We supply machine builders, and several want a six-axis handling arm that they can bolt into their own loading cells. It picks parts from a nest with a four-cup vacuum tool and sets them down elsewhere. Plan on 1,500 a year. It has to carry 10 kg including the tool, with the load's centre up to 200 mm in front of the wrist's bending axis and 100 mm off the last axis. Reach is 1,420 mm from the waist axis to the wrist centre. Joint speeds, base to flange: 210, 190, 210, 400, 400 and 600°/s. It should repeat within 0.1 mm, turn at least 300° at the waist, and bend the wrist 90° either way with the tool on.

The cells are cramped and oily, so IP54, and no loose lines at the wrist where a fixture can catch them. Each cup is switched on its own, and a part sensor reports back. The customer gives us 200 V three-phase, one air line at 5 bar and a separate control cabinet. Average draw should be about 1 kW. Keep the whole thing under 150 kg with valves and tool, because they lift it over finished machines.

It stands upright on a 25 mm steel table with M16 threads on a 250 mm square. Customers' tools need a 50 H7 register, eight M4 threads on a 62 mm circle and a 4 mm pin on a 64 mm circle. I'd like to build it for about €9,000 without the cabinet. Processes and suppliers are your call.

# The design

**What the load asks of each joint**

The worst static case is the arm stretched level with 10 kg at its limit. With estimated link masses, the shoulder holds 9.81 × (10×1.49 + 5×1.3 + 11×1.02 + 20×0.7 + 16×0.3) = 504 N m. The elbow holds about 185 N m. At the wrist the load's lever is √(200² + 100²) = 224 mm, which gives 22 N m; about the last axis it is 9.8 N m.

**Layout: reach without a wide wrist**

1. **A serial arm, with the elbow motor at the elbow.** The links give 150 + 600 + √(200² + 640²) = 1,420 mm. A parallel link with the motor at the shoulder would take about 4 kg off the elbow. That saves only 4 × 9.81 × 0.6 = 24 N m of 504, and adds a rod and joints that restrict folding.

2. **Lines through the middle of the wrist.** An outside hose loop is cheaper, but it is what fixtures catch. The forearm is therefore a beam on the right, 52 to 110 mm from its axis, and a conduit runs along the axis to the wrist, where its lines go on through a hollow tool flange. A fork would need a second arm and bearing outside the 112 mm wrist head. One crossed-roller bearing of 50 × 80 is enough: even if all of J4's 120 N m peak tilts it, it sees about 2 × 120 / 0.065 = 3.7 kN, against a rating of 20.9 kN.

3. **Valves and ejectors behind the elbow.** Only one air line then climbs the arm. Ejectors at the base would add about 2 m of vacuum hose to each cup.

**Drives**

4. **Cycloidal reducers at waist, shoulder and elbow.** Their own bearings carry the joints, so no separate shoulder or elbow bearings are needed. The waist motor stands 112 mm off the axis and drives through 25 and 87 teeth, which leaves room for a cable tube of 40 mm bore.

5. **Hypoid sets in the wrist, motors in the forearm.** Hollow strain-wave units are the compact rival, but we expect them to cost more. Bought open gear sets in our own castings serve the €9,000 aim. Two 9 mm shafts carry the drive along the beam, and for J6 a mitre pair turns it into the flange.

Torque available is motor × ratio × efficiency, taken as 0.8 for the first three joints and 0.7 for the rest.

| Joint | Needed, N m | Motor, N m | Ratio | Available, N m | Motor rpm at full speed |
|---|---|---|---|---|---|
| J1 | acceleration | 6 | 113 | 543 (reducer 490) | 3,960 |
| J2 | 504 | 6 | 126 | 605 (reducer 600) | 3,990 |
| J3 | 185 | 2.7 | 114 | 246 (reducer 245) | 3,990 |
| J4 | 28 | 0.8 | 74.7 | 42 | 4,980 |
| J5 | 33 | 0.57 | 86.7 | 34.6 | 5,780 |
| J6 | 9.8 | 0.57 | 34.7 | 13.8 | 3,470 (5,780 with J5) |

J4 bears 22 N m of load and about 6 of the forearm's off-centre weight. J5 bears 22 N m of load, 9.8 passed back by the mitres and about 1 of its own weight. At the waist, 1,200 N m of peak torque on about 85 kg m², motor and gears included, reaches 210°/s in 0.26 s.

**Structure under 150 kg**

6. **Cast iron base, aluminium links.** The base doesn't move, so cheap, stiff iron belongs there. Turret, lower arm, elbow, forearm and wrist are A356-T6, which keeps the drives and the power draw small.

7. **A hollow lower arm, 104 × 54 mm with 8 mm faces.** Its weakest section is at the 40 mm core holes, bent sideways. If all of J1's peak torque acted there, stress would be 1,200 N m / 23 cm³ = 52 MPa, with the corners taken as square. We estimate the casting's endurance at 60 MPa, so this needs a fatigue test. At a hole's edge the stress roughly doubles, so the arm could crack and fall on someone. Before that test and release the arm must be made deeper than 54 mm, by an amount to be worked out, as even a solid one of that depth would see 2 × 1,200 N m / 31 cm³ = 77 MPa there. It grows outwards, taking the harness with it, and gets heavier.

8. **Four M16 foot bolts.** The shoulder's 1,500 N m peak acts worst across the diagonal, where it puts about 1,500 / (2 × 0.177) = 4.2 kN on one bolt. Thrust at shoulder height adds to it, but an M16 bolt of class 8.8 has a proof load of about 91 kN.

**Cables, air and oil**

9. **Power and signals have separate sockets of different sizes.** Motor voltage stays out of the signal insert, and the plugs can't be swapped.

10. **The harness passes through the waist and the forearm's roll axis.** Its wires lie loose in a sleeve. They twist 170° over 578 mm at the waist and 190° over 354 mm at J4, so the harness is a wearing part, changed whole. How long it lasts must be found by a twisting test.

11. **The conduit slides.** A collar on its forearm end runs in a guide tube as the wrist bends, and cannot leave through the tube's mouth.

12. **Every gear room is closed.** Most lip seals run on hardened, ground tracks. O-rings, gaskets or sealant close the joints, and plugged ports serve for filling and draining.

**How the pieces are made**

- **Links, base and housings of the J1 to J3 motors:** sand castings, milled at their joints. At 1,500 a year patterns pay, while milling from solid would waste most of the block. Drafted sides and core openings follow from this.
- **Motors of J1 to J3:** bought stators, rotors and brakes in our own housings.
- **Spur gears:** turned, hobbed and hardened alloy steel, with bores or journals ground.
- **Spindles, hubs and tool flange:** turned steel.
- **Gear cases and motor bracket:** milled aluminium, so that bearing seats and dowel holes share a set-up.
- **Brackets, plates and guards:** laser-cut sheet, bent where needed. This avoids press tools.
- **Forearm cover, encoder caps, connector box and battery case:** injection mouldings with drafted walls.
- **Bought:** reducers, hypoid and mitre sets, small servos, bearings, seals, valves, ejectors, cups and sockets.

**Order of assembly and service**

1. Build the motors of J1 to J3, the J4 pinion unit, the wrist gear case and the wrist on the bench.
2. Fit the waist reducer under the turret, then add the waist and shoulder motors and the shoulder reducer.
3. Screw the cable tube into the base and lower the turret over it.
4. Add lower arm, elbow and forearm.
5. Set the wrist gear case on its dowels, then slide on the wrist with both drive shafts.
6. Fit the valve pack, whose bracket carries one of the harness clamps. Draw the harness in through the open base, lay it in split clamps, and close the connector plate.
7. Fit conduit, tool and covers. Fill with lubricant, zero the axes and run in.

For service, the forearm cover comes off with four screws. The harness comes out the way it went in.

**Check against the brief**

Three needs are still missed, and the model doesn't yet have the changes for them: the lower arm is too weak at 54 mm, the tool hoses have no cover, and the cable tube is open to splashes. The arm's depth has to be worked out together with the harness loops at shoulder and elbow, and the cover's shape with the hoses' slack, the signal module, the stems and the side beam.

- **10 kg at the stated offset:** met on rated torque up to the motors' rated speeds, except at J5, where it isn't shown. Its 33 of 34 N m rests on an assumed efficiency, which must be measured before release: below 0.67, J5 needs a stronger motor. At 400°/s its motor runs above its rated 5,000 rpm, where constant power leaves 34.6 × 5,000 / 5,780 = 30 N m, so the full load at full speed is for short moves only, which the buyer has yet to accept.
- **Reach 1,420 mm:** met.
- **Speeds:** met for each joint alone, and for J5 and J6 together. J6's motor also makes up for J5's motion, so with J5 at 400°/s, a 40:1 hypoid set would leave J6 only about 223°/s in the unfavourable direction. J6 therefore has a 24:1 set: both at full speed ask (600 + 400) / 6 × 24 × 26 / 18 = 5,780 rpm of a motor that allows 6,000. Its rated torque is 0.57 × 34.7 × 0.7 = 13.8 N m. At 5,780 rpm constant power leaves 13.8 × 5,000 / 5,780 = 11.9 N m, still above 9.8.
- **Repeat within 0.1 mm:** to be tested with approach from one side. From both, the waist's spur gears alone leave 0.32 / 87 / 32.5 × 1,420 = 0.16 mm at the wrist centre, so for that they need less backlash.
- **Waist 300°:** met, 340°.
- **Wrist 90° either way with tool:** met. Beyond 108° the signal module can strike the side beam at some J6 angles, which the controller must prevent.
- **Under 150 kg:** met, 133 kg estimated with valves and tool. That leaves 17 kg for the deeper arm and the covers.
- **IP54:** missed at the waist, where splashes can enter the cable tube's open 40 mm mouth and reach the sockets' contacts in the base. It needs a gaiter that lets the harness twist. The rest is to be tested.
- **About 1 kW average:** to be tested.
- **200 V, one air line at 5 bar:** met by the motor windings and the single 6 mm inlet. Vacuum at the cups is to be tested. Each cup faces its own way, and even full vacuum on 26 mm holds only 0.1 × 531 = 53 N, so we must ask for the parts' weights and size the cups to them.
- **Table and tool interfaces:** met, with M16 bolts on a 250 mm square, 25 mm deep in the table, and a flange with a 50 H7 bore, eight M4 on 62 mm and a 4 mm pin on 64 mm.
- **Cups switched singly, sensor:** met, with four valves and a proximity sensor on the tool.
- **No loose lines at the wrist:** missed in part. The lines run inside the conduit, but the conduit itself is exposed between forearm and wrist and bows as the wrist bends, and short hoses still fan out on the tool. Before release the hoses need a cover, whose weight comes out of the 10 kg, and we need the buyer's answer on the conduit: may it stay exposed, as a guard would need room for its bow?
- **1,500 a year:** the processes suit it; capacity is to be confirmed.
- **€9,000:** not costed. Sand castings, open gear sets, sheet brackets and our own motor housings serve it.

Other trade-offs:

- J4 and J6 together can twist the tool lines by 460° over the 879 mm between their clamps, so the lines' life is to be tested.
- J6's peak torque is held to 27 N m. Its motor then gives no more than it would for 45 N m through a 40:1 set with a pinion of the same size, and the ring's tooth force is 27/45 of the one there. The J6 pinion's nearer bearing therefore sees less than the 3.0 kN estimated for that set, against a static rating of about 3.6 kN.
- J1 and J2 draw up to 23 A for under a second through contacts rated at 14 and 16 A. Before release the contacts' heating over a full cycle has to be worked out, and their makers asked about the peaks.

design.py (build123d, millimetres) builds the pieces and their assembly, and ends with product, the parts list, where each made piece names the folder of its shop programs. Its other words: bodies: what moves as one, the first standing still; joins: how the copies of a body hold; joints: a tree, each at 0 in the pose drawn; holds_by: the pair that keeps a setting, or hand, or load; couples: gears, screws, belts and cables; order: each copy with the way it comes from, and how far; show: about six seconds of the product at work; stands: false if it is held, hung or bolted down; mounted: what a wall, door or bench holds; part_of: the larger machine; yearly: how many are made in a year; spec: the ratings, loads, sizes and flows of such a product; drives: what moves each axis; tools: tool points with their payload; harnesses: wires and cables with their ends, holds and runs, cut to length; tolerances: datums, sizes and fits that matter, by piece. Part 1 of 5:

FILE: design.py
"""Six-axis handling arm with a hollow wrist: 10 kg payload, 1420 mm reach, with valve pack and vacuum tool."""
from collections import namedtuple
from functools import cache
from math import acos, atan2, cos, degrees, hypot, pi, radians, sin, sqrt, tan

from build123d import *


def polar(d, *angles):
    return [(d / 2 * cos(radians(a)), d / 2 * sin(radians(a))) for a in angles]


def circle_of(d, count, start=0):
    return polar(d, *(start + 360 * k / count for k in range(count)))


def corners(width, height, x=0, y=0):
    return [(x + i * width / 2, y + j * height / 2) for i, j in ((1, 1), (-1, 1), (-1, -1), (1, -1))]


def octagon(flats, x=0, y=0):
    return [(x + u, y + v) for u, v in circle_of(flats / cos(pi / 8), 8, 22.5)]


def tip(gear):
    return gear.module * (gear.teeth + 2)


# A set of cap screws: the pieces meet at z, and the heads lie grip beyond it, on the side that way gives.
Bolts = namedtuple("Bolts", "size length grip spots z way", defaults=(0, 1))
Gear = namedtuple("Gear", "module teeth z0 z1")
Ring = namedtuple("Ring", "bore outer width")
Key = namedtuple("Key", "width height length depth")
# A stop block: a sector between two diameters and two angles, from its bolts' face to top.
Stop = namedtuple("Stop", "inner outer start end top bolts")

# ---- Standard parts
# ISO 4762: pitch, head, hexagon socket, clearance hole, counterbore
Thread = namedtuple("Thread", "pitch head socket clearance counterbore")
METRIC = {3: Thread(0.5, 5.5, 2.5, 3.4, 6.2), 4: Thread(0.7, 7, 3, 4.5, 7.6), 5: Thread(0.8, 8.5, 4, 5.5, 9.5), 6: Thread(1, 10, 5, 6.6, 11),
          8: Thread(1.25, 13, 6, 9, 14), 10: Thread(1.5, 16, 8, 11, 17.5), 12: Thread(1.75, 18, 10, 13.5, 20), 16: Thread(2, 24, 14, 18, 26)}
LEAD_IN = 0.5
SLIP = 0.04  # play of a pilot, taken off the spigot
WIDE_SLIP = 0.12  # the same on pilots over 100
PRESS, JOURNAL = 0.012, 0.012  # interference of a bearing in its seat (N7) and on its shaft (k5)
BOND = 0.03  # play of a bore that is bonded with retaining compound
CORD, GROOVE = 1.5, (2, 1.15)  # static O-rings, and their grooves' width and depth
BACKLASH = 0.08  # a gear's share, in modules
STOCK = 3  # machining stock on castings
DRAFT = 1.5
WIDE_BEND = 7.5  # inside radius of the bends in S355 and 5052-H32
SHUT_OFF = 3  # lean of a moulding's open ends, where cavity and core shut on each other
COVE = 1.25  # radius in a moulding's inside corners: half the wall
B6701, B7001, B7201, B6002, B30202 = Ring(12, 18, 4), Ring(12, 28, 8), Ring(12, 32, 10), Ring(15, 32, 9), Ring(15, 35, 11.75)
B6004, B6006, B6812 = Ring(20, 42, 12), Ring(30, 55, 13), Ring(60, 78, 10)
J4_BEARING, J5_BEARING, J6_BEARING = Ring(80, 120, 16), Ring(50, 80, 13), Ring(70, 86, 8)  # crossed rollers
# The lips of the motors' and joints' seals run on induction-hardened, plunge-ground tracks, over which no bearing is pressed
J1_SEAL, J4_SEAL, J4_REAR_SEAL = Ring(45, 62, 8), Ring(90, 110, 12), Ring(58, 80, 8)  # DIN 3760
J5_SEAL, J6_SEAL, J6_REAR_SEAL = Ring(58, 70, 2.5), Ring(75, 90, 8), Ring(50, 58, 4)  # the two thin ones are made to order
SMALL_KEY = Key(4, 4, 10, 2.5)  # DIN 6885 A
NIP = 0.2  # a bearing's ring stands so far out of its seat, and its retainer bears on it alone
SHIM = 0.5  # nominal; each is picked in steps of 0.02 to its gear's marked mounting distance
GASKET, GASKET_FITTED = 0.5, 0.4
PLUG_THREAD, PLUG_SEAT, PLUG_BORE = Bolts(10, 8, 0, [(0, 0)]), 14, 8.5
EYE_THREAD = Bolts(10, 18, 0, [(0, 0)])  # seats a DIN 580 M10 eye bolt
BUFFER = (16, 4)  # on the stops of J1, J2 and J3
MARK = (2, 1.5)  # drilled witness marks: a pair lines up across each joint at its zero
SMALL_DOWEL, WRIST_DOWEL = (4, 10), (6, 12)
# Each pair of dowels is pressed into one piece; the other slips over them on holes reamed oversize. All four holes lie in a close zone
DOWEL_SLIP, DOWEL_POSITION = 0.03, 0.025
SMALL_SLIP_HOLE, WRIST_SLIP_HOLE = SMALL_DOWEL[0] + DOWEL_SLIP, WRIST_DOWEL[0] + DOWEL_SLIP
EDGE_BREAK = 0.3  # milled round the housings' cut faces, and left out of their solids
PINION_NUT = Ring(12, 22, 4)  # M12 x 1; it clamps the gear and bearings of a shaft over a graded spacer
TOOTHED = {4: Ring(4.3, 8, 0.5), 5: Ring(5.3, 10, 0.6), 8: Ring(8.4, 15, 0.8)}  # DIN 6798 A washers for earth contact, drawn flat
EARTH_BOLT, EARTH_SEAT = Bolts(5, 8, TOOTHED[5].width, [(0, 0)]), 13  # each seat is kept free of paint

# ---- Skeleton, and the pose
SHOULDER_OUT, SHOULDER_UP, LOWER_ARM, ELBOW_OFFSET, FOREARM, FLANGE_OUT = 150, 450, 600, 200, 640, 100
TABLE = 25  # top plate of the cell's steel table, which is left out; the foot bolts go through it
POSE = {"J1": -38, "J2": 38, "J3": 59.5, "J4": 2, "J5": -110, "J6": 0}
LIMITS = {"J1": (-170, 170), "J2": (-90, 160), "J3": (-205, 85), "J4": (-190, 190), "J5": (-140, 140), "J6": (-270, 270)}
# Each link's frame has x forward, y to the left and z up when all axes stand at zero.
BASE = Pos(0, 0, TABLE)
TURRET = BASE * Rot(0, 0, POSE["J1"] - 90)
ARM = TURRET * Pos(SHOULDER_OUT, 0, SHOULDER_UP) * Rot(0, POSE["J2"], 0)
ELBOW = ARM * Pos(0, 0, LOWER_ARM) * Rot(0, POSE["J3"], 0)
FORE = ELBOW * Pos(0, 0, ELBOW_OFFSET) * Rot(POSE["J4"], 0, 0)
CASE = FORE * Pos(FOREARM, 0, 0)
WRIST = CASE * Rot(0, POSE["J5"], 0)
# Working frames within a link: z runs along a joint's axis.
UP = Location()
RIGHT = Location(Plane.XZ)
AHEAD = Location(Plane.YZ)
FLIP = Rot(180, 0, 0)
SHOULDER = Pos(SHOULDER_OUT, 0, SHOULDER_UP) * RIGHT
ARM_TOP = Pos(0, 0, LOWER_ARM) * RIGHT
BARREL = Pos(0, 0, ELBOW_OFFSET) * AHEAD
TOOL = WRIST * Rot(POSE["J6"], 0, 0)

# ---- Base
FOOT, FOOT_H, FOOT_HOLES, FOOT_RELIEF = 283, 20, 250, (100, 5, 10)
BASE_H, BASE_D, BASE_WALL, DECK = 208, 222, 8, 185
BASE_FLARE = [(131.5, 45), (121, 95), (BASE_D / 2, BASE_H + STOCK)]  # radius, height
BASE_TOE, FOOT_SEAT = (163, FOOT_H - 1), (28, 5)  # where the cone blends into the foot; the bolts' spot faces
PANEL_Y, PANEL, PANEL_Z, PANEL_T, WINDOW = 165, (176, 150), 91, 5, (144, 120)
PANEL_AT = Location(Plane((0, PANEL_Y, 0), (-1, 0, 0), (0, 1, 0)))
BATTERY, AIR_INLET, EARTH = (0, 142), (-56, 42), (-56, 111)  # on the panel
BATTERY_CASE = (114, 35, 56)
FOOT_BOLTS = Bolts(16, 40, FOOT_H - FOOT_SEAT[1], corners(FOOT_HOLES, FOOT_HOLES))  # into the cell's steel table
# The robot is lifted by three slings, from these two eyes and the turret's, with J1 at 0, J2 at -30 and J3 at 70.
BASE_EYES = EYE_THREAD._replace(spots=[(side * FOOT_HOLES / 2, 90) for side in (1, -1)], z=30)
PANEL_BOLTS = Bolts(5, 12, PANEL_T + TOOTHED[5].width, corners(160, 132, 0, PANEL_Z))
# Power and signals have a heavy-duty socket each, of unlike sizes: place on the panel, cut-out, screws, lengths, and the contacts' grid and pitches
HeavySocket = namedtuple("HeavySocket", "place cutout bolts flange body insert grid pitch")
MAIN_SOCKET = HeavySocket(Pos(-28, 78, PANEL_T), (86, 35), Bolts(4, 8, 4, corners(103, 32)), 113, 93, 78, (10, 4), (6, 6))  # size 16 B housing
SIGNAL_SOCKET = HeavySocket(Pos(53, 72, PANEL_T) * Rot(0, 0, 90), (65, 35), MAIN_SOCKET.bolts._replace(spots=corners(83, 32)), 93, 73, 58, (7, 6), (5, 4))  # size 10 B housing
HOUSING_W, HOUSING_H, INSERT_BACK = 43, 29, -14  # of both sizes
BATTERY_BOLTS = Bolts(4, 8, 3, [(x, BATTERY[1]) for x in (-63, 63)], PANEL_T)
EARTH_LUG, EARTH_LUG_DEEP = 20, 12  # cast in an upper corner of the window
PLATE_EARTH = PANEL_AT * Pos(*EARTH) * FLIP
BASE_EARTH = PANEL_AT * Pos((WINDOW[0] - EARTH_LUG) / 2, PANEL_Z + (WINDOW[1] - EARTH_LUG) / 2, -EARTH_LUG_DEEP - 2)
PORCH_TOP = PANEL_Z + PANEL[1] / 2 + 8
# The cell's earth lead ends under an M8 terminal on the porch
TERMINAL_AT, TERMINAL_SEAT, TERMINAL_WASHER = Pos(60, 145, PORCH_TOP - 2), 24, Ring(8.4, 16, 1.6)
TERMINAL_BOLT = Bolts(8, 14, TOOTHED[8].width + TERMINAL_WASHER.width, [(0, 0)])
BASE_BRACKET_BOLTS = Bolts(4, 10, PANEL_T, [(-15, 50), (15, 50)])
TUBE_SEAT, TUBE_PILOT, TUBE_TOP, TUBE_BORE, TUBE_D, TUBE_TRACK = 196, 56, 320, 40, 46, 292
TUBE_BOLTS = Bolts(4, 8, 3, circle_of(78, 4, 45), TUBE_SEAT)
J1_OUTLET = Pos(0, BASE_D / 2 - 1, 200.5) * Rot(-90, 0, 0)

# ---- Harness clamps and their brackets
Clamp = namedtuple("Clamp", "bore rise length bolts")
TRUNK_CLAMP = Clamp(21, 19, 22, Bolts(4, 40, 36, [(0, -21), (0, 21)]))
ARM_CLAMP = Clamp(16.5, 16, 22, Bolts(4, 35, 29.5, [(0, -18), (0, 18)]))
SMALL_CLAMP = Clamp(10, 27, 14, Bolts(4, 40, 36, [(0, -12), (0, 12)]))
BRANCH_CLAMP = Clamp(12, 9, 14, Bolts(4, 25, 18.5, [(0, -10), (0, 10)]))
LEAD_CLAMP = BRANCH_CLAMP._replace(bore=9.5)
HOSE_CLAMP = Clamp(10.5, 8.5, 14, BRANCH_CLAMP.bolts._replace(length=20, grip=16.5))
BRACKET_T = 4
BASE_CLAMP = Pos(0, 72, 38) * Rot(0, 0, -90)
TURRET_CLAMP = RIGHT * Pos(0, 412, 74) * Rot(0, 0, -90)
ELBOW_CLAMP = Pos(148, -140, 98) * Rot(180, 0, -90)

# ---- Servo motors of J1, J2 and J3: z runs from the flange face toward the encoder
Motor = namedtuple("Motor", "frame flange front stack back cavity rotor pilot shaft seat bearing seal key mount tie cap brake dome")
LARGE = Motor(130, 14, 45, 95, 170, 100, 64, 95, 24, 30, B6006, Ring(28, 47, 7), Key(8, 7, 22, 4), Bolts(8, 25, 14, circle_of(145, 4, 45)),
              Bolts(5, 120, 110, circle_of(116, 4, 22.5), 45), Bolts(4, 14, 6, circle_of(122, 4, 67.5) + corners(86, 48), 170), Bolts(4, 16, 8, circle_of(80, 3, 60), 157), 98)
SMALL = Motor(90, 10, 32, 68, 134, 70, 44, 80, 14, 22, B6004, Ring(18, 35, 7), Key(5, 5, 22, 3), Bolts(6, 20, 10, circle_of(102, 4, 45)),
              Bolts(4, 100, 92, circle_of(82, 4, 22.5), 32), Bolts(4, 14, 6, circle_of(85, 4, 67.5), 134), Bolts(4, 16, 8, circle_of(54, 3, 60), 121), 70)
PILOT_H, SHAFT_SHOULDER, SHAFT_END, TRACK_END, FRONT_BEARING = 5, -8, -35.5, 5, 7
END_WALL, BRAKE_H, WINDING, BRAKE_SEAT, SOCKET_DEPTH = 13, 24, 10, 17, 17.5
REAR_BEARING, SPRING_ROOM = 12.5, 0.7  # from the back face; the rear bearing floats on a disc spring
CAP_H, CAP_SKIRT, CAP_WALL, CAP_SOCKET = 35, 6, 2.5, 18
CAP_BLEND = 1  # of dome and snout into the skirt; it leaves the screw heads their seats
BOARD_D, BOARD_T, BOARD_UP, MAGNET = 50, 1.6, 6, (6, 2.5)
MAGNET_UP, HOLDER_STEM, HOLDER_HEAD = 1, (5, 8), (10, 6)  # a brass holder keeps the magnet 4 from the steel shaft
HOLDER_SEAT = MAGNET_UP + 2 - HOLDER_HEAD[1]
BOARD_BOLTS = Bolts(3, 14, BOARD_UP + BOARD_T, polar(41, 90, 270))
END_BOLT = Bolts(5, 16, 2.5, [(0, 0)], SHAFT_END, -1)
END_WASHER = Ring(5.5, 30, 2)
SCREW_RELIEF = 2  # in the front bracket's wall, behind each flange screw
MOTOR_CLAMP = Pos(0, (LARGE.frame + 1) / 2, LARGE.back + 2) * Rot(-91, 0, 0) * Pos(0, 54)  # on a drafted flat of the large rear housing

# ---- J1
J1_TOP, J1_MOTOR_Z = 263, 314
J1_PINION, CENTRE_GEAR = Gear(2, 25, -43, -29), Gear(2, 87, 271, 283)
J1_CENTRES = J1_PINION.module * (J1_PINION.teeth + CENTRE_GEAR.teeth) / 2
J1_RATIO, J2_RATIO, J3_RATIO, J4_RATIO, J5_RATIO, J6_RATIO = 32.5, 126, 114, 32, 60, 24  # of the reducers
J1_CAVITY, J1_PILOT, J1_CEILING, J1_BEARING_Z, J1_BOSS = 186, 100, 285, 286, 306
J1_CASE = Bolts(8, 55, 43, circle_of(202, 8, 22.5), J1_TOP, -1)
J1_OUTPUT = Bolts(10, 40, BASE_H - DECK, circle_of(140, 9, 270), BASE_H, -1)
GEAR_BOLTS = Bolts(5, 14, 6, circle_of(84, 6), CENTRE_GEAR.z0)
DECK_RINGS = [(111.5, BASE_H), (63.5, TUBE_SEAT)]  # under reducer and cable tube: mean diameter, face
MOTOR_RING = 5.5  # a flange's O-ring is so much larger than its pilot
J1_MOTOR = Pos(-J1_CENTRES, 0, J1_MOTOR_Z) * Rot(0, 0, 180)
# Two like dogs, on base and turret, meet 2 degrees beyond each end of the travel
DOG_SEAT, DOG_T, DOG_FOOT, DOG_TOOTH = 113, 18, (76, 24), (12, 26, 48)  # the tooth: width, from, to
DOG_BOLTS = Bolts(10, 20, 8, [(-26, 0), (26, 0)])
BASE_DOG, TURRET_DOG = AHEAD * Pos(0, 197, DOG_SEAT), RIGHT * Pos(0, 275, DOG_SEAT) * Rot(0, 0, 180)

# ---- Turret and J2
CHEEK = [(100, 266), (236, 385, 30), (236, 505, 20), (205, 537, 20), (95, 537, 20), (64, 505, 20)]
HEEL = 34  # the rear wall spans the gear room from rim to rim
CHEEK_REAR = [(64, 450, 60), (HEEL, 360, 60), (HEEL, 266)]
CHEEK_INSIDE = [(54, 312, 14), (54, 358, 60), (77, 427, 60), (77, 500, 8), (100, 524, 8), (200, 524, 8), (223, 500, 8), (223, 391, 18), (132, 312, 20)]
CHEEK_RIB = [(48, 358), (170, 358, 5), (174, 340), (212, 372), (48, 372)]  # under the J2 motor
GUSSET = [(HEEL, 270), (54, 270), (54, 362), (HEEL, 362)]
BUTTRESS, BUTTRESS_T = [(HEEL, 266), (80, 266), (196, 362, 4), (126, 360, 80), (84, 386, 80), (70, 410, 5), (HEEL, 380, 20)], 60  # under the J2 reducer
CHEEK_T, CHEEK_RIM, J2_SEAT, J2_FACE, J2_D, J2_CARRIER, J2_PILOT = 17, 55, 20, 68, 174, 134, 80
J2_CASE = Bolts(8, 50, 38, circle_of(155, 12), J2_SEAT)
J2_OUTPUT = Bolts(10, 40, 22, circle_of(106, 8, 22.5), J2_FACE)
J2_MOTOR = SHOULDER * Pos(0, 0, -2) * FLIP * Rot(0, 0, 90)
J2_STOP = Stop(190, 240, 212, 268, 114, Bolts(10, 60, 40, polar(212, 257, 225), BUTTRESS_T))
RISER_BOLTS = Bolts(6, 14, BRACKET_T, [(44, 416), (44, 448)], CHEEK_T)
RISER_SHELF, RISER_TOP = 384, 508
J1_INLET = Pos(-64, 99, 286) * Rot(-90, 0, 0)
J2_INLET = Pos(66, -9.5, 470) * Rot(0, -90, 0)
EYE_AT, BOSS_THREAD = Pos(190, 16, 545), Bolts(6, 6, 0, [(0, -24)])  # the thread beside the eye's is for the user's equipment
SIDE_LUGS, LUG_THREAD = [(10, 121), (-96, 95)], Bolts(8, 10, 0, [(0, 0)])  # for transport brackets
LUGS_AT = [Pos(x, y, 275) * Rot(-90, 0, 0) for x, y in SIDE_LUGS]

# ---- Lower arm and J3
ARM_IN, ARM_OUT, ARM_WALL, CORE_HOLE, CORE_HOLES = 118, 172, 8, 40, (160, 305, 450)
ARM_MID = (ARM_IN + ARM_OUT) / 2
ARM_OUTLINE = [(93, -93, 92), (93, 32, 90), (50, 100, 150), (50, 520, 150), (70, 570, 70), (70, 670, 69), (-70, 670, 69), (-70, 570, 70), (-54, 520, 150),
               (-54, 220, 200), (-106, 75, 120), (-86, -93, 92)]
ARM_ROOM = [(41, 100, 12), (41, 525, 12), (-45, 525, 12), (-45, 220, 200), (-88, 100, 12)]  # it follows the swelling with an even wall
J2_POCKET, J3_POCKET = 132, 102
GATE_FLAT = -90.5  # a small flat where the gate is milled off
J3_SEAT, J3_FACE, J3_D, J3_CARRIER, J3_PILOT = 53, 100, 136, 102, 56
J3_CASE = Bolts(6, 50, 38, circle_of(119, 12), J3_SEAT)
J3_OUTPUT = Bolts(8, 35, 20, circle_of(80, 8, 22.5), J3_FACE)
J3_MOTOR_SEAT = 35
J3_STOP = Stop(146, 206, 11, 49, 113, J2_STOP.bolts._replace(spots=polar(174, 20, 40), z=J3_SEAT))
J3_STOP_PAD = J3_STOP._replace(inner=116, outer=202, start=9, end=52)
J2_LUG, J3_LUG, LUG_FACE = polar(150, 118, 72) + polar(232, 72, 95, 118), polar(116, 282, 258) + polar(212, 258, 282), 88  # they meet the stop blocks just beyond the travel
J3_INLET = Pos(-69.5, -42.5, 15) * Rot(0, -90, 0)
CARRIER_SPIGOT = 5  # the outlets of J2 and J3 lie in its middle
J3_MOTOR = RIGHT * Pos(0, 0, J3_MOTOR_SEAT) * FLIP * Rot(0, 0, 180)
ARM_CLAMPS = [RIGHT * Pos(0, z, ARM_OUT) * Rot(0, 0, 90) for z in (232, 378)]
DUCT, DUCT_FLANGE, DUCT_T = (54, 41, 190), 16, 1.5  # cable cover: inside width, height, length
DUCT_BOLTS = Bolts(4, 8, DUCT_T + TOOTHED[4].width, corners(74, 110, 0, CORE_HOLES[1]), ARM_OUT)
ARM_EARTH = RIGHT * Pos(-18, 345, ARM_OUT - 1.5)  # under the cable cover

# ---- Elbow and J4: z of the BARREL frame runs along the forearm
BARREL_AF, NOSE_AF, BARREL_BACK, BARREL_KNEE, BARREL_FRONT, TOP_PAD = 168, 134, 74, 146, 184, 288
NECK_Z, NECK_SIDE, CUP_D = 95, 84, 146
J4_CAVITY, J4_CARRIER, J4_CARRIER_END, J4_BEARING_Z, WRIST_BORE, FORE_ROOT = 140, 144, 92, 150, 50, 187
REAR_PLATE_T, REAR_OPENING = 4, 88
REAR_BOLTS = Bolts(4, 12, REAR_PLATE_T, circle_of(162, 8, 22.5), BARREL_BACK, -1)
J4_RETAINER = Bolts(4, 14, 5, circle_of(129, 8), J4_BEARING_Z, -1)
J4_GEAR = Bolts(5, 25, 16, circle_of(70, 8), J4_BEARING_Z, -1)
J4_OUTPUT = Bolts(6, 35, 26, circle_of(73, 8, 22.5), FORE_ROOT)
WRIST_PINION, J4_WHEEL, SHAFT_WHEEL = Gear(1, 18, -26, -16), Gear(1, 42, 79, 89), Gear(1, 26, 396, 406)
J4_PINION = Pos(114.5, 34, 0)  # the hypoid pinion's axis
J4_CENTRES = WRIST_PINION.module * (WRIST_PINION.teeth + J4_WHEEL.teeth) / 2
J4_HEAD_ROOT, J4_TOOTH = 22, 3  # of the hypoid pinion
J4_HEAD_WAY, J4_HEAD_WAY_TOP = J4_HEAD_ROOT + 2 * J4_TOOTH + 4, 156  # 2 clear of the head's tips, right into the oil room
J4_BOX, J4_BOX_X, J4_BOX_Z, J4_PLATE_T, J4_SPIGOT, J4_SPIGOT_TOP = (108, 62), -20, 69, 6, 38, 130
J4_SPIGOT_FLOOR = J4_SPIGOT_TOP + 0.5  # the pilot's end stands clear, so that the pinion housing seats on its flange alone
J4_PLATE_Z = J4_BOX_Z - GASKET_FITTED - J4_PLATE_T
# The pinion's bearings stand back to back; their spacer is picked in steps of 0.005 to the measured shoulders, for 0.01 of preload
J4_PINION_BEARINGS = (96, 122)
PINION_RING, CARRIER_RING_Z, J4_PINION_SEAL = 46.5, 80, Ring(16, 24, 5)
# The spur pair and the lower bearing run in a closed room full of grease, with the inlet at one end and the outlet at the other
J4_POCKETS = [(tip(J4_WHEEL) + 3, (0, 0)), (tip(WRIST_PINION) + 4, (-J4_CENTRES, 0))]
J4_PORTS = [(Pos(J4_BOX_X + side * J4_BOX[0] / 2, y, 85) * Rot(0, 90 * side, 0), depth) for side, y, depth in ((-1, -4, 38), (1, 0, 16))]
J4_MOTOR, J4_MOTOR_SEAT = J4_PINION * Pos(-J4_CENTRES, 0, J4_PLATE_Z) * FLIP, 3
J4_BOX_BOLTS = Bolts(5, 25, 15, corners(50, 48), NECK_Z, -1)
J4_PLATE_BOLTS = Bolts(4, 14, J4_BOX_Z - J4_PLATE_Z, corners(96, 24, -20), J4_BOX_Z, -1)
J4_PLATE_DOWELS = [(29, 0), (-68, 0)]  # they hold the spur pair's centre distance
Servo = namedtuple("Servo", "frame length pilot shaft mount sockets")  # sockets: the mouths for power and encoder
SERVO_60 = Servo(60, 122, 50, 9, Bolts(5, 12, 6.5, circle_of(70, 4, 45)), [Pos(44, y, 61) * Rot(0, 90, 0) for y in (7.5, -7.5)])
SERVO_40 = Servo(40, 140, 30, 8, Bolts(4, 12, 5, polar(46, 135, 315)), [Pos(30, y, 24) for y in (3, -13)])  # its plugs lie along it, beside the conduit's guide
CUP_PAD, CUP_PADS = CUP_D / 2 + 3, [RIGHT * Rot(0, 0, angle) for angle in (330, 240, 150)]  # cast pads for the harness
CUP_CLAMPS = [pad * Pos(CUP_PAD, 0) * Rot(0, 90 - DRAFT, 0) * Pos(-17, 0) * Rot(0, 0, -90) for pad in CUP_PADS]
NECK_CLAMP = Pos(160, -37, NECK_Z) * Rot(180, 0, -90)
MOUTH_CLAMP = Pos(0, 60, BARREL_BACK - REAR_PLATE_T) * FLIP * Rot(0, 0, 90)
SIDE = Location(Plane((0, NECK_SIDE, 0), (0, 0, 1), (0, 1, 0)))  # the elbow's left face: x is the link's z, y its x
SIGHT_GLASS, OIL_PLUGS, AIR_OUTLET, BLANK_CAP = (212, 128), [(207, 98), (158, 96)], (-14, 108), (30, 122)
OIL_PORTS = [SIDE * Pos(*at, -2) for at in OIL_PLUGS]  # the plugs seal on spot faces under the cast skin
GUARD_T = 5
GUARD = [(140, 90, 3), (140, 184, 3), (60, 184, 3), (60, 140, 3), (12, 140, 10), (0, 121, 3), (-76, 121, 3), (-76, 46, 3), (44, 46, 3), (44, 78, 3), (122, 78, 3)]
GUARD_HOLE, GUARD_HOLE_AT = 6, (25, 88)
GUARD_BOLTS = Bolts(5, 14, GUARD_T, [(104, 84), (104, 170)])
BOX, BOX_MID, SHELL = (78, 92, 38), (100, 137), 2.5
BOX_BOLTS = Bolts(4, 8, 3.5, [(128, 104), (72, 172)], GUARD_T)
GROMMET, GROMMET_AT = Ring(5.5, 12, GUARD_T), (78, 152)  # lets the cable into the box
TOOL_SOCKET = SIDE * Pos(88, BOX_MID[1] - BOX[1] / 2, GUARD_T + 21) * Rot(90, 0, 0)

# ---- Forearm: the side beam lies between BEAM_IN and BEAM_OUT to the right of the axis
BEAM_IN, BEAM_OUT, BEAM_ROOT, BEAM_HALF, BEAM_FULL, BEAM_END, BEAM_CORNER = 52, 110, 82, 54, 280, 555, 20
ROOT_HALF, ROOT_TOP, ROOT_DRAFT, ROOT_FRONT, ROOT_BLEND, ROOT_PILOT = 48, 44.5, 1.8, FORE_ROOT + J4_OUTPUT.grip, 12, 58  # the root flange
TROUGH_START, TROUGH_END, TROUGH_HALF, TUNNEL_HALF, BEAM_WALL = 237, 419, 41.5, 38.5, 6.5  # as cored
# Round motors, gear case and bearing keeper the cored walls are milled, in the set-ups that ream their dowel holes
BAY_START, BAY_STEP, BAY_END, BAY_HALF, BAY_CORNER = 232, 366, 422, 43.5, 6.5
BAYS = [([(start, -half, corner), (BAY_END, -half, BAY_CORNER), (BAY_END, half, BAY_CORNER), (start, half, corner)], floor)
        for start, half, corner, floor in ((BAY_START, BAY_HALF, 9.5, 86), (BAY_STEP, BAY_HALF, BAY_CORNER, 99), (BAY_STEP, 36, BAY_CORNER, 105))]
KEEPER_BAY, KEEPER_BAY_DEEP = [(x, y, 7.5) for x, y in corners(49, 80, -(BEAM_IN + BEAM_OUT) / 2)], 16
BEAM_BAND, BEAM_THREADS = (536, 543, 1), Bolts(6, 6, 0, [(523, -45), (523, 45)], BEAM_IN, -1)  # band: from, to, depth; the threads are for the user's equipment
BAND_SPOT, BAND_SPOTS = 22, [(539, z) for x, z in BEAM_THREADS.spots]  # the band ends in round spot faces
HOOD_START, HOOD_END, HOOD_TOP, HOOD_KNEE, HOOD_CROWN = 187, 427, 49, 26, 32  # start and end: at the rim
HOOD_BOLTS = Bolts(4, 12, 3, [(352, -49), (352, 49)], BEAM_IN, -1)
HOOD_VENT, HOOD_VENT_AT = 4, (409, 36)
HOOD_SEAM, HOOD_SCOOP = (343, 1, 0.4), (214, 244, 16)  # the seam: place, width, depth; the scoops: where they run out, and their rise over the rim
# At the root the cover's sides are scooped in to the flange, and screwed to it.
ROOT_SIDES = [Pos(0, 2 - BEAM_IN, side * ROOT_HALF) * Rot(90 - side * (90 + ROOT_DRAFT), 0, 0) for side in (1, -1)]
SCOOP_BOLT, SCOOP_BOLTS_AT = HOOD_BOLTS._replace(grip=SHELL, spots=[(0, 0)], z=0, way=1), [face * Pos(196, side * 26) for face, side in zip(ROOT_SIDES, (1, -1))]
# A split collar sits in the corrugations at each end of the conduit. The wrist's is shut in its holder; the forearm's slides in a guide
# as J5 bends, and can't pass the guide's mouth
CONDUIT_COLLAR, COLLAR_WAY, CONDUIT_WAY = Ring(42.6, 47.6, 9), 48, 44
GUIDE_D, GUIDE_START, GUIDE_STOP, GUIDE_END = 52, 300, 412, 421
COLLAR_AT, COLLAR_BACK = 383, 72
# The first stages of J5 and J6 run in grease between the motor bracket and its cover
SHAFT_OUT, SHAFT_OFF, SERVO_OFF, BULKHEAD, GEAR_FLOOR, BULKHEAD_FRONT = 85, (21, -15), (21, -21), 380, 395, 408
GEAR_COVER, GEAR_COVER_T, GEAR_CASE_IN, GEAR_CASE_OUT, GEAR_CASE_HALF = BULKHEAD_FRONT + GASKET_FITTED, 10, 40, 103, 40.5
WRIST_CENTRES = WRIST_PINION.module * (WRIST_PINION.teeth + SHAFT_WHEEL.teeth) / 2
SERVO_OUT = [SHAFT_OUT - sqrt(WRIST_CENTRES ** 2 - (servo - shaft) ** 2) for servo, shaft in zip(SERVO_OFF, SHAFT_OFF)]
SHAFT_SPOTS, SERVO_SPOTS = [(-SHAFT_OUT, off) for off in SHAFT_OFF], [(-out, off) for out, off in zip(SERVO_OUT, SERVO_OFF)]
SHAFTS = [AHEAD * Pos(*at) for at in SHAFT_SPOTS]
SERVOS = [AHEAD * Pos(*at, BULKHEAD) * FLIP for at in SERVO_SPOTS]
SERVO_BOLTS = [SERVO_40.mount, SERVO_40.mount._replace(spots=[(x, -y) for x, y in SERVO_40.mount.spots])]
WRIST_MOTOR_RING = 34.5  # mean diameter of the O-ring under each motor
MESH = [degrees(atan2(servo[1] - shaft[1], servo[0] - shaft[0])) for servo, shaft in zip(SERVO_SPOTS, SHAFT_SPOTS)]
GEAR_POCKETS = [(30, SHAFT_SPOTS), (23, SERVO_SPOTS), (26, [(-65, 0)])]
GEAR_COVER_BOLTS = Bolts(4, 14, 6, [(-97, 3), (-71, 35.5), (-71, -35.5), (-46, 0)], BULKHEAD_FRONT)
GEAR_COVER_DOWELS = [(-46, -20), (-46, 20)]
WHEEL_SEAL, WHEEL_RELIEF, WHEEL_JOURNAL = Ring(12, 18, 3), 16.5, B6701.bore - 0.006
GEAR_PORTS = [Pos(400, -GEAR_CASE_IN, z) * Rot(-90, 0, 0) for z in (-32, 32)]
BULKHEAD_BOLTS = Bolts(4, 20, BEAM_IN - GEAR_CASE_IN, corners(18, 95, (BULKHEAD + BULKHEAD_FRONT) / 2), BEAM_IN, -1)
BULKHEAD_DOWELS = [((BULKHEAD + BULKHEAD_FRONT) / 2, z) for x, z in BULKHEAD_BOLTS.spots[1:3]]
BRIDGE_X, BRIDGE_SPACER = 272, Ring(4.3, 8, 10)
BRIDGE_BOLTS = Bolts(4, 20, BRIDGE_SPACER.width + BRACKET_T, [(BRIDGE_X, z) for x, z in BULKHEAD_DOWELS], BEAM_IN, -1)
FORE_CLAMP = Pos(BRIDGE_X, BRIDGE_BOLTS.grip - BEAM_IN, 0) * Rot(-90, 0, 0)
# A drive shaft is a slender quill: it is pinned to its hypoid pinion, and its hexagon floats in the shaft wheel
QUILL_D, QUILL_FLATS, QUILL_TIP, QUILL_SHOULDER, QUILL_END, CROSS_PIN = 9, 7, 408, 421, 548, 540

# ---- Wrist
CASE_R, CASE_OUT, CASE_BACK, CASE_CAVITY, CASE_COVER_T = 61, 105, BEAM_END - FOREARM, 98, 3
EAR_OUT, EAR_HALF, CASE_NOTCH = 122, 30, 66.5
CASE_BOLTS = Bolts(6, 60, 47, [(-60, -48), (-60, 48)], CASE_BACK)  # all four go in from the front
EAR_BOLTS = Bolts(6, 25, 13, [(-115, -20), (-115, 20)], CASE_BACK)
DOWELS = [(-80, -46), (-80, 46)]
CASE_COVER_D = 2 * CASE_R - 4
CASE_COVER_BOLTS = Bolts(4, 10, CASE_COVER_T + GASKET_FITTED, polar(108, 0, 47, 94, 141, 177, 219, 266, 313), CASE_OUT)
CASE_PORTS = [AHEAD * Pos(-SHAFT_OUT, z, 55) for z in (-14, 14)]
# Each hypoid pinion runs in two angular-contact bearings, back to back, preloaded by a lock nut over matched spacers
PINION_SPACER, WRIST_PINION_SEAL, PINION_SEAL_Z = 8, Ring(16, 24, 5), 584
KEEPER_NIP = 0.5  # each stack of two outer rings and a spacer stands so far out of the case, and the keeper bears on the stacks alone
PINION_BEARINGS = (BEAM_END - KEEPER_NIP + B7201.width + PINION_SPACER, BEAM_END - KEEPER_NIP)
PINION_FLOOR = PINION_BEARINGS[0] + B7201.width
KEEPER_T = 8
KEEPER_BOLTS = Bolts(5, 20, KEEPER_T + KEEPER_NIP, [(-97, 3), (-66, 31), (-66, -25)], CASE_BACK, -1)
J5_BEARING_Z, HUB_FACE, HUB_D, HUB_END = 55, 44, 104, 66
J5_RETAINER = Bolts(3, 8, 2, polar(88, 20, 60, 120, 160, 200, 240, 300, 340), J5_BEARING_Z + J5_BEARING.width)
J5_GEAR = Bolts(3, 12, 5, circle_of(42.5, 16), HUB_END)
HUB_BOLTS = Bolts(4, 10, 2.5, polar(93, 60, 108, 156, 204, 252, 300), HUB_FACE)
# J6's cross shaft runs in two taper roller bearings, back to back against a rib in the J5 hub
MITRE_BACK, HUB_RIB, J6_RING_FACE = 42, 2.5, 79
CUP_SEATS = [MITRE_BACK + SHIM + B30202.width + rib for rib in (0, HUB_RIB)]
CONE_END, CONE_SHORT, CUP_WIDTH, CUP_BORE = CUP_SEATS[1] + B30202.width, 0.75, 10, B30202.outer - 0.03  # the cups sit tight, R7
HEAD_D, HEAD_BACK, HEAD_FRONT, MITRE_CAVITY, MITRE_FLOOR, J6_BEARING_Z = 112, 25, 64, 82, 32, 60
NOSE_END, NOSE_RING, HEAD_FLAT = 95, 91.5, BEAM_IN - 2  # the flat passes the side beam
MITRE_PORTS = [Rot(turn, 0, 0) * Pos(42, 0, HEAD_D / 2 - 2) for turn in (0, 180)]
NOSE_BOLTS = Bolts(4, 30, 22, polar(100, 30, 90, 135, 225, 270, 330), HEAD_FRONT)
MITRE_BOLTS = Bolts(4, 35, 26, circle_of(60, 4), J6_BEARING_Z + 2)
FLANGE_RING, FLANGE_REBATE = 67.5, 66.2  # an O-ring in a rebate of the tool flange seals it to the mitre ring, inside the bearing's bore
HOLDER_BOLTS = Bolts(4, 20, 12, polar(98, 60, 300), HEAD_BACK, -1)
CRADLE, CRADLE_T = [(24, -46, 2), (24, -18, 2), (3, -4, 20), (-21, 12, 4), (-28, -7, 10), (-16, -28, 30), (3, -43, 30)], 3  # steadies the conduit
CRADLE_BOLTS = Bolts(4, 8, CRADLE_T, [(19, -23), (19, -33)], -34, -1)
TOOL_BOLTS = Bolts(4, 16, 9, circle_of(62, 8, 22.5), FLANGE_OUT)
TOOL_PIN = polar(64, 135)

# ---- Tool and valve pack
ADAPTER_D, ADAPTER_END, TOOL_PLATE_T, HOLDER = 90, 124, 5, (32, 16, 20)
TOOL_PLATE_BOLTS = Bolts(5, 14, TOOL_PLATE_T, [(-36, -14), (-36, 14)], ADAPTER_END)
STEMS = [Pos(x, 0, z) * Rot(0, lean, 0) for x, z, lean in ((152, 56, 0), (196, 38, 55), (196, -38, 125), (152, -56, 180), (222, 0, 90))]  # the last holds the sensor
TOOL_CLAMP, TOOL_CLAMP_BOLTS = Pos(ADAPTER_END + 19, -HOLDER[2] / 2, 0) * Rot(-90, 0, 0), HOSE_CLAMP.bolts._replace(length=25)
STEM_BOLTS = Bolts(4, 12, TOOL_PLATE_T, [(-11, 0), (11, 0)], HOLDER[2] / 2)
# This tool is wider than the gap to the side beam: the controller's interference check keeps the signal module away from it
# with J5 beyond 108 degrees either way, and the cups beyond 130.
MODULE_AT = Pos((FLANGE_OUT + ADAPTER_END) / 2, 0, 0) * Rot(-45, 0, 0) * Pos(0, 0, ADAPTER_D / 2 - 2)
MODULE_BOLTS = Bolts(4, 30, 24, [(-6, 0), (6, 0)])
RACK_Y, RACK_T, RACK_FOOT = 45, 5, BARREL_BACK - REAR_PLATE_T
RACK = Location(Plane((0, RACK_Y, 0), (0, 0, 1), (0, 1, 0)))  # the valve bracket's face, turned as SIDE is
RACK_BOLTS = Bolts(5, 20, RACK_T + REAR_PLATE_T, [(59, 117), (74, 117)], BARREL_BACK, -1)
RACK_TOP_BOLT = REAR_BOLTS._replace(length=16, grip=RACK_BOLTS.grip, spots=REAR_BOLTS.spots[7:])  # shares a hole of the rear plate
MANIFOLD, MANIFOLD_MID, IO_BLOCK, IO_MID = (44, 124, 24), (172, -42), (58, 124, 40), (80, -26)
MANIFOLD_BOLTS = Bolts(4, 25, 20, [(160, -98), (160, 14)])
IO_BOLTS = Bolts(4, 40, 35, [(80, -80), (80, 28)])
EJECTORS = [RACK * Pos(MANIFOLD_MID[0] + MANIFOLD[0] / 2, x, 12) for x in (-14, -40, -66, -92)]
IO_PLUGS = [RACK * Pos(IO_MID[0] + IO_BLOCK[0] / 2, x, 31) * Rot(0, 90, 0) for x in (26, 2, -24, -50, -76)]
RACK_CLAMP = RACK * Pos(165, -30, -RACK_T) * FLIP


# ======== Features

def outline(frame, points, z=0):
    """A sketch through corners (x, y) or (x, y, radius)."""
    with BuildSketch(Plane(frame).offset(z)) as sketch:
        turn = sum(a[0] * b[1] - a[1] * b[0] for a, b in zip(points, points[1:] + points[:1]))
        Polygon(*[p[:2] for p in (points if turn > 0 else points[::-1])], align=None)
        for x, y, radius in (p for p in points if len(p) == 3):
            fillet(sketch.vertices().sort_by_distance((x, y, 0))[0], radius)
    return sketch.sketch


def eased(points, radius):
    return [(x, y, radius) for x, y in points]


def prism(frame, points, z0, z1, taper=0, mode=Mode.ADD):
    """An outline extruded from z0 to z1, narrowing by taper on the way."""
    start = frame * Pos(0, 0, z0)
    if z1 < z0:
        start, points = start * FLIP, [(p[0], -p[1], *p[2:]) for p in points]
    with BuildPart() as solid:
        extrude(outline(UP, points), amount=abs(z1 - z0), taper=taper)
    add(start * solid.part, mode=mode)


def broken(profile, size=LEAD_IN):
    """A profile of (diameter, z) as (radius, z), with its square outside corners chamfered; a third number is that corner's own chamfer."""
    points = [Vector(p[0] / 2, p[1]) for p in profile]
    turn = sum(a.cross(b).Z for a, b in zip(points, points[1:] + points[:1]))
    result = []
    for k, here in enumerate(points):
        back, on = points[k - 1] - here, points[(k + 1) % len(points)] - here
        square = abs(back.dot(on)) < 1e-6 and on.cross(back).Z * turn > 0 and here.X > 0 and min(back.length, on.length) > 2.5 * size
        cut = profile[k][2] if len(profile[k]) == 3 else size * square
        result += [here + back.normalized() * cut, here + on.normalized() * cut] if cut else [here]
    return [(p.X, p.Y) for p in result]


def turned(profile, frame=UP, edge=LEAD_IN, mode=Mode.ADD):
    revolve(outline(frame * RIGHT, broken(profile, edge)), Axis(frame), mode=mode)


def annulus(ring, z=0):
    return [(ring.bore, z), (ring.outer, z), (ring.outer, z + ring.width), (ring.bore, z + ring.width)]


def rod(frame, d, z0, z1, spots=((0, 0),), mode=Mode.ADD):
    with Locations([frame * Pos(x, y, (z0 + z1) / 2) for x, y in spots]):
        Cylinder(d / 2, abs(z1 - z0), mode=mode)


def hole(frame, d, z0, z1, spots=((0, 0),)):
    rod(frame, d, z0, z1, spots, Mode.SUBTRACT)


def seat(frame, d, mouth, floor):
    """A bore with a lead-in at its mouth."""
    inward = LEAD_IN if floor > mouth else -LEAD_IN
    turned([(0, mouth), (d + 2 * LEAD_IN, mouth), (d, mouth + inward), (d, floor), (0, floor)], frame, 0, Mode.SUBTRACT)


def groove(frame, d, face, way):
    """An O-ring's groove in a flat face."""
    turned(annulus(Ring(d - GROOVE[0], d + GROOVE[0], way * GROOVE[1]), face), frame, 0, Mode.SUBTRACT)


def thread_depth(bolts):
    return round(bolts.length - bolts.grip + 1.5 * METRIC[bolts.size].pitch + 0.5)


def tapped(bolts, frame=UP):
    pitch, end = METRIC[bolts.size].pitch, bolts.z - bolts.way * thread_depth(bolts)
    hole(frame, bolts.size, bolts.z, end, bolts.spots)
    hole(frame, round(bolts.size - pitch + 0.01, 1), end, end - bolts.way * 2 * pitch, bolts.spots)


def cleared(bolts, frame=UP, sunk=0):
    thread, head = METRIC[bolts.size], bolts.z + bolts.way * bolts.grip
    hole(frame, thread.clearance, bolts.z, head, bolts.spots)
    if sunk:
        hole(frame, thread.counterbore, head, head + bolts.way * sunk, bolts.spots)


def port(frame, depth, spot_face=4):
    """A lubricant plug's seat and thread, and the passage under it."""
    if spot_face:
        hole(frame, PLUG_SEAT, 0, spot_face)
    tapped(PLUG_THREAD, frame)
    turned([(0, 0), (PLUG_BORE, 0), (PLUG_BORE, -depth), (0, -depth - 0.3 * PLUG_BORE)], frame, 0, Mode.SUBTRACT)


def marked(point, normal):
    hole(Location(Plane(point, z_dir=normal)), MARK[0], 2, -MARK[1])


def earthed(frame):
    """The spot face and thread of an earth screw."""
    hole(frame, EARTH_SEAT, 0, 3)
    tapped(EARTH_BOLT, frame)


def dowelled(frame, z, way, spots):
    hole(frame, SMALL_DOWEL[0], z, z + way * (SMALL_DOWEL[1] / 2 + 1), spots)


def faced(frame, z, way=1):
    """Takes off what stands beyond z."""
    split(bisect_by=Plane(frame).offset(z), keep=Keep.BOTTOM if way > 0 else Keep.TOP)


def drafted(origin, normal, pull, lean=1.1):
    """Ends a casting in two faces that lean away from the parting."""
    for side in (1, -1):
        split(bisect_by=Plane(origin, z_dir=Vector(normal) + Vector(pull) * side * tan(radians(lean))), keep=Keep.BOTTOM)


def hobbed(gear):
    """Cuts involute tooth spaces, 20 degrees, with a tooth on +x."""
    pitch_r = gear.module * gear.teeth / 2
    base_r, root_r, out_r = pitch_r * cos(radians(20)), pitch_r - 1.25 * gear.module, pitch_r + 1.25 * gear.module
    low_r = max(base_r, root_r + 0.2 * gear.module)

    def flank(r, side):
        pressure = acos(min(base_r / r, 1))
        half = (pi / 2 - BACKLASH) / gear.teeth + tan(radians(20)) - radians(20) - tan(pressure) + pressure
        return polar(2 * r, side * degrees(pi / gear.teeth - half))[0]

    with BuildSketch() as space:
        with BuildLine():
            for side in (1, -1):
                ThreePointArc(*(flank(r, side) for r in (low_r, (low_r + out_r) / 2, out_r)))
            Polyline(flank(low_r, 1), (root_r, 0.8 * flank(low_r, 1)[1]), (root_r, 0.8 * flank(low_r, -1)[1]), flank(low_r, -1))
            Line(flank(out_r, 1), flank(out_r, -1))
        make_face()
    spaces = [Pos(0, 0, gear.z0) * Rot(0, 0, 360 * (k + 0.5) / gear.teeth) * space.face() for k in range(gear.teeth)]
    extrude(spaces, amount=gear.z1 - gear.z0, dir=(0, 0, 1), mode=Mode.SUBTRACT)


def key_place(key, shaft, z):
    return Location(Plane((shaft / 2 - key.depth, 0, z), (0, 0, 1), (1, 0, 0)))


def key_seat(key, shaft, z):
    with BuildSketch(Plane(key_place(key, shaft, z))) as slot:
        SlotOverall(key.length, key.width)
    extrude(slot.sketch, amount=key.height, mode=Mode.SUBTRACT)

def keyway_top(key, shaft):
    return shaft / 2 - key.depth + key.height + 0.3


def keyway(key, shaft, z0, z1):
    prism(UP, corners(keyway_top(key, shaft), key.width, keyway_top(key, shaft) / 2), z0, z1, mode=Mode.SUBTRACT)


def folded(frame, path, thickness, z0, z1, radius=None):
    """Sheet bent square along a path, lying to its left; its inside radius is one thickness unless given."""
    inside = radius or thickness
    ways = [(Vector(b) - Vector(a)).normalized() for a, b in zip(path, path[1:])]
    lefts = [Vector(-w.Y, w.X) * thickness for w in ways]
    near, far = [path[0]], [tuple(Vector(path[0]) + lefts[0])[:2]]
    for k, point in enumerate(path[1:-1]):
        to_left = ways[k].cross(ways[k + 1]).Z > 0
        near.append((*point, inside + (thickness if to_left else 0)))
        far.append((*tuple(Vector(point) + lefts[k] + lefts[k + 1])[:2], inside + (0 if to_left else thickness)))
    prism(frame, near + [path[-1], tuple(Vector(path[-1]) + lefts[-1])[:2]] + far[::-1], z0, z1)


def hexagon(frame, flats, z0, z1, mode=Mode.ADD):
    prism(frame, circle_of(flats / cos(pi / 6), 6), z0, z1, mode=mode)


def level(part, axis, value):
    return part.edges().filter_by(lambda e: all(abs(e.position_at(t).dot(axis.direction) - value) < 0.01 for t in (0, 0.3, 1)))


# ======== Base

@cache
def base_form():
    with BuildPart() as form:
        prism(UP, eased(corners(FOOT, FOOT), 18), -STOCK, FOOT_H, DRAFT)
        fillet(level(form, Axis.Z, FOOT_H), 3)
        with BuildPart():
            with BuildSketch(Plane.XZ):
                with BuildLine():
                    flare = ThreePointArc(*BASE_FLARE)
                    TangentArc(BASE_FLARE[0], BASE_TOE, tangent=-(flare % 0))
                    Polyline(BASE_FLARE[2], (0, BASE_FLARE[2][1]), (0, FOOT_H / 2), (BASE_TOE[0], FOOT_H / 2), BASE_TOE)
                make_face()
            revolve(axis=Axis.Z)
            prism(UP, eased(corners(FOOT, FOOT), 18), -STOCK, BASE_H + STOCK, DRAFT, Mode.INTERSECT)
        prism(UP, eased(corners(40, DOG_FOOT[0] + 12, DOG_SEAT - 14), 3), FOOT_H, BASE_H + STOCK, 1.1)  # pad for the dog
        for x, y in BASE_EYES.spots:
            prism(Pos(x, y) * Rot(0, 0, degrees(atan2(y, x))), eased(corners(48, 27, -10.5), 13), FOOT_H / 2, BASE_EYES.z + 2, 3)
        with BuildPart() as porch:  # carries the connector plate
            prism(UP, corners(PANEL[0] + 12, 100, 0, PANEL_Y - 44.5), -STOCK, PORCH_TOP, 1.1)
            fillet(level(porch, Axis.Z, PORCH_TOP).filter_by(Axis.Y), 8)
    return form.part


@cache
def base_room():
    with BuildPart() as room:
        flare = [(126, -STOCK), (BASE_FLARE[1][0] - BASE_WALL, BASE_FLARE[1][1]), (BASE_D / 2 - BASE_WALL, DECK)]
        with BuildSketch(Plane.XZ):
            with BuildLine():
                ThreePointArc(*flare)
                Polyline(flare[2], (0, DECK), (0, -STOCK), flare[0])
            make_face()
        revolve(axis=Axis.Z)
        fillet(level(room, Axis.Z, DECK), 8)
        with BuildPart():
            prism(PANEL_AT, eased(corners(*WINDOW, 0, PANEL_Z), 8), 8, -110)
            prism(PANEL_AT, eased(corners(2 * EARTH_LUG, 2 * EARTH_LUG, *corners(*WINDOW, 0, PANEL_Z)[0]), 8), -EARTH_LUG_DEEP, -110, mode=Mode.SUBTRACT)
    return room.part


def make_base():
    with BuildPart() as base:
        add(base_form())
        add(base_room(), mode=Mode.SUBTRACT)
        faced(UP, 0, -1)
        faced(UP, BASE_H)
        faced(PANEL_AT, -GASKET_FITTED)
        prism(UP, eased(corners(FOOT_RELIEF[0], 60, 0, FOOT_RELIEF[2] - FOOT / 2 - 30), 9.5), 0, FOOT_RELIEF[1], mode=Mode.SUBTRACT)
        prism(BASE_DOG, corners(120, DOG_FOOT[1] + 2), 0, 6, mode=Mode.SUBTRACT)
        seat(UP, J1_PILOT, BASE_H, TUBE_SEAT)
        seat(UP, TUBE_PILOT, TUBE_SEAT, DECK)
        for d, face in DECK_RINGS:
            groove(UP, d, face, -1)
        cleared(J1_OUTPUT)
        cleared(FOOT_BOLTS)
        hole(UP, FOOT_SEAT[0], FOOT_BOLTS.grip, FOOT_H + 2, FOOT_BOLTS.spots)
        hole(UP, FOOT_SEAT[0], BASE_EYES.z, BASE_EYES.z + 10, BASE_EYES.spots)
        hole(TERMINAL_AT, TERMINAL_SEAT, 0, 3)
        for bolts, frame in ((PANEL_BOLTS, PANEL_AT), (TUBE_BOLTS, UP), (BASE_EYES, UP), (DOG_BOLTS, BASE_DOG), (TERMINAL_BOLT, TERMINAL_AT)):
            tapped(bolts, frame)
        earthed(BASE_EARTH)
        port(J1_OUTLET, 62)
        marked((-BASE_D / 2, 0, BASE_H - 4), (-1, 0, 0))
    return base.part


def make_connector_plate():
    with BuildPart() as plate:
        prism(UP, eased(corners(*PANEL, 0, PANEL_Z), 6), 0, PANEL_T)
        for socket in (MAIN_SOCKET, SIGNAL_SOCKET):
            prism(socket.place, eased(corners(*socket.cutout), 3), -PANEL_T, 0, mode=Mode.SUBTRACT)
            tapped(socket.bolts, socket.place)
        hole(UP, 14.5, 0, PANEL_T, [AIR_INLET, BATTERY])
        for bolts in (PANEL_BOLTS, BASE_BRACKET_BOLTS):
            cleared(bolts)
        tapped(BATTERY_BOLTS)
        tapped(EARTH_BOLT, PANEL_AT.inverse() * PLATE_EARTH)
    return plate.part


def make_panel_gasket():
    with BuildPart() as gasket:
        prism(UP, eased(corners(*PANEL, 0, PANEL_Z), 6), 0, GASKET)
        prism(UP, eased(corners(*WINDOW, 0, PANEL_Z), 8), 0, GASKET, mode=Mode.SUBTRACT)
        cleared(PANEL_BOLTS)
    return gasket.part


BATTERY_FLANGE = eased(corners(BATTERY_CASE[0] + 26, BATTERY_CASE[1] + 4), 5)
BATTERY_ROOM = eased(corners(BATTERY_CASE[0] - 2 * SHELL, BATTERY_CASE[1] - 2 * SHELL), 10 - SHELL)


def make_battery_gasket():
    with BuildPart() as gasket:
        prism(UP, BATTERY_FLANGE, 0, GASKET)
        prism(UP, BATTERY_ROOM, 0, GASKET, mode=Mode.SUBTRACT)
        cleared(BATTERY_BOLTS, Pos(0, -BATTERY[1], -PANEL_T))
    return gasket.part


@cache
def battery_case_form():
    with BuildPart() as form:
        prism(UP, BATTERY_FLANGE, GASKET_FITTED, BATTERY_BOLTS.grip, 1)
        prism(UP, eased(corners(*BATTERY_CASE[:2]), 10), GASKET_FITTED, BATTERY_CASE[2], 1)
        fillet(level(form, Axis.Z, BATTERY_CASE[2]), 4)
    return form.part


@cache
def battery_case_room():
    with BuildPart() as room:
        prism(UP, BATTERY_ROOM, GASKET_FITTED, BATTERY_CASE[2] - SHELL, 1)
        fillet(level(room, Axis.Z, BATTERY_CASE[2] - SHELL), 4 - SHELL)
        rod(UP, METRIC[4].clearance, GASKET_FITTED, BATTERY_BOLTS.grip, [(x, 0) for x, y in BATTERY_BOLTS.spots])
    return room.part


def make_battery_case():
    with BuildPart() as case:
        add(battery_case_form())
        add(battery_case_room(), mode=Mode.SUBTRACT)
    return case.part


def make_base_bracket():
    shelf = BASE_CLAMP.position
    with BuildPart() as bracket:
        folded(AHEAD, [(shelf.Y - 13, shelf.Z - BRACKET_T), (PANEL_Y, shelf.Z - BRACKET_T), (PANEL_Y, 57)], BRACKET_T, -30, 30)
        tapped(BASE_BRACKET_BOLTS, PANEL_AT)
        tapped(TRUNK_CLAMP.bolts, BASE_CLAMP)
    return bracket.part


TUBE_LEAD_IN = [(J1_SEAL.bore, TUBE_TOP - 3), (J1_SEAL.bore - 1.4, TUBE_TOP)]
CABLE_TUBE = [(TUBE_BORE, TUBE_SEAT - 8, 1.5), (TUBE_PILOT - SLIP, TUBE_SEAT - 8), (TUBE_PILOT - SLIP, TUBE_SEAT), (88, TUBE_SEAT), (88, TUBE_SEAT + TUBE_BOLTS.grip),
              (TUBE_D, TUBE_SEAT + TUBE_BOLTS.grip), (TUBE_D, TUBE_TRACK), (J1_SEAL.bore, TUBE_TRACK), *TUBE_LEAD_IN, (TUBE_BORE, TUBE_TOP)]


def make_cable_tube():
    with BuildPart() as tube:
        turned(CABLE_TUBE)
        cleared(TUBE_BOLTS)
    return tube.part


def make_j1_dog():
    (length, height), (width, root, top) = DOG_FOOT, DOG_TOOTH
    side = [(length / 2, -height / 2, 3), (length / 2, height / 2, 3), (width / 2, root, 6), (width / 2, top, 1)]
    with BuildPart() as dog:
        prism(UP, side + [(-x, y, r) for x, y, r in side[::-1]], 0, DOG_T)
        cleared(DOG_BOLTS, sunk=DOG_T)
        marked((0, top - 3, DOG_T), (0, 0, 1))
    return dog.part


# ======== Turret

@cache
def turret_form():
    with BuildPart() as form:
        with BuildPart():
            revolve(outline(RIGHT, [(0, 250), (116, 250), (116, 285, 6), (104, 297, 10), (46, J1_BOSS), (0, J1_BOSS + 3)]), Axis.Z)
            rod(UP, 84, 250, 305, [(-J1_CENTRES, 0)])  # houses the pinion
            prism(RIGHT, eased(corners(DOG_FOOT[0] + 8, 44, 0, 270), 4), 0, DOG_SEAT + 3.5, 1.1)  # pad for the dog
            for x, y in SIDE_LUGS:
                prism(RIGHT, eased(corners(26, 40, x, 270), 6), 0, -y, 1.1)
            drafted((0, 0, J1_TOP - 5), (0, 0, -1), (0, 1, 0))
        back, front = -J1_CENTRES - LARGE.frame / 2 - 2, -J1_CENTRES + LARGE.frame / 2 + 2
        for side in (1, -1):
            prism(RIGHT, [(back, 299, 3), (back, J1_MOTOR_Z + 4), (front, J1_MOTOR_Z + 4), (front, 280), (-92, 280), (-130, 299, 20)], 0, side * (LARGE.frame / 2 + 1), 1.1)  # the waist motor's table
            with BuildPart():
                prism(RIGHT, GUSSET, 0, side * 102, DRAFT)
                split(bisect_by=Plane((0, -side * 102, 288), z_dir=(0, -side * 3, 2)), keep=Keep.BOTTOM)
        prism(RIGHT, CHEEK + [(64, 456), (HEEL, 456, 5), (HEEL, 266)], 0, CHEEK_T, DRAFT)
        prism(RIGHT, BUTTRESS, 0, BUTTRESS_T + 2, DRAFT)
        with BuildPart() as rim:
            prism(RIGHT, CHEEK + CHEEK_REAR, 0, -CHEEK_RIM, DRAFT)
            with BuildPart(mode=Mode.SUBTRACT) as pocket:
                prism(RIGHT, CHEEK_INSIDE, 0, -CHEEK_RIM, -DRAFT)
                fillet(level(pocket, Axis.Y, 0), 6)
            fillet(level(rim, Axis.Y, CHEEK_RIM), 4)
        prism(RIGHT, CHEEK_RIB, 0, 15 - CHEEK_RIM, DRAFT)
        turned([(0, 10), (J2_D - 5, 10), (J2_D - 6, J2_SEAT + STOCK), (0, J2_SEAT + STOCK)], SHOULDER, 0)
        prism(J2_MOTOR, flange_outline(LARGE), -3, STOCK, 3)
        for end in (-32, CHEEK_T - 1):  # boss for a lifting eye
            prism(RIGHT, eased(corners(34, 16, EYE_AT.position.X, EYE_AT.position.Z - 6), 2), 0, end, DRAFT)
        prism(RIGHT, eased(corners(14, 28, 235, SHOULDER_UP), 2), 0, 15, DRAFT)  # boss for the zero mark
        turned([(0, -50), (24, -50), (22, 2), (0, 2)], J1_INLET, 0)
    return form.part


@cache
def turret_room():
    with BuildPart() as room:
        turned([(0, 250), (J1_CAVITY - 5, 250), (J1_CAVITY - 7, J1_CEILING - STOCK, 3), (58, J1_CEILING - STOCK), (56, J1_BOSS + 8), (0, J1_BOSS + 8)], UP, 0)
    return room.part
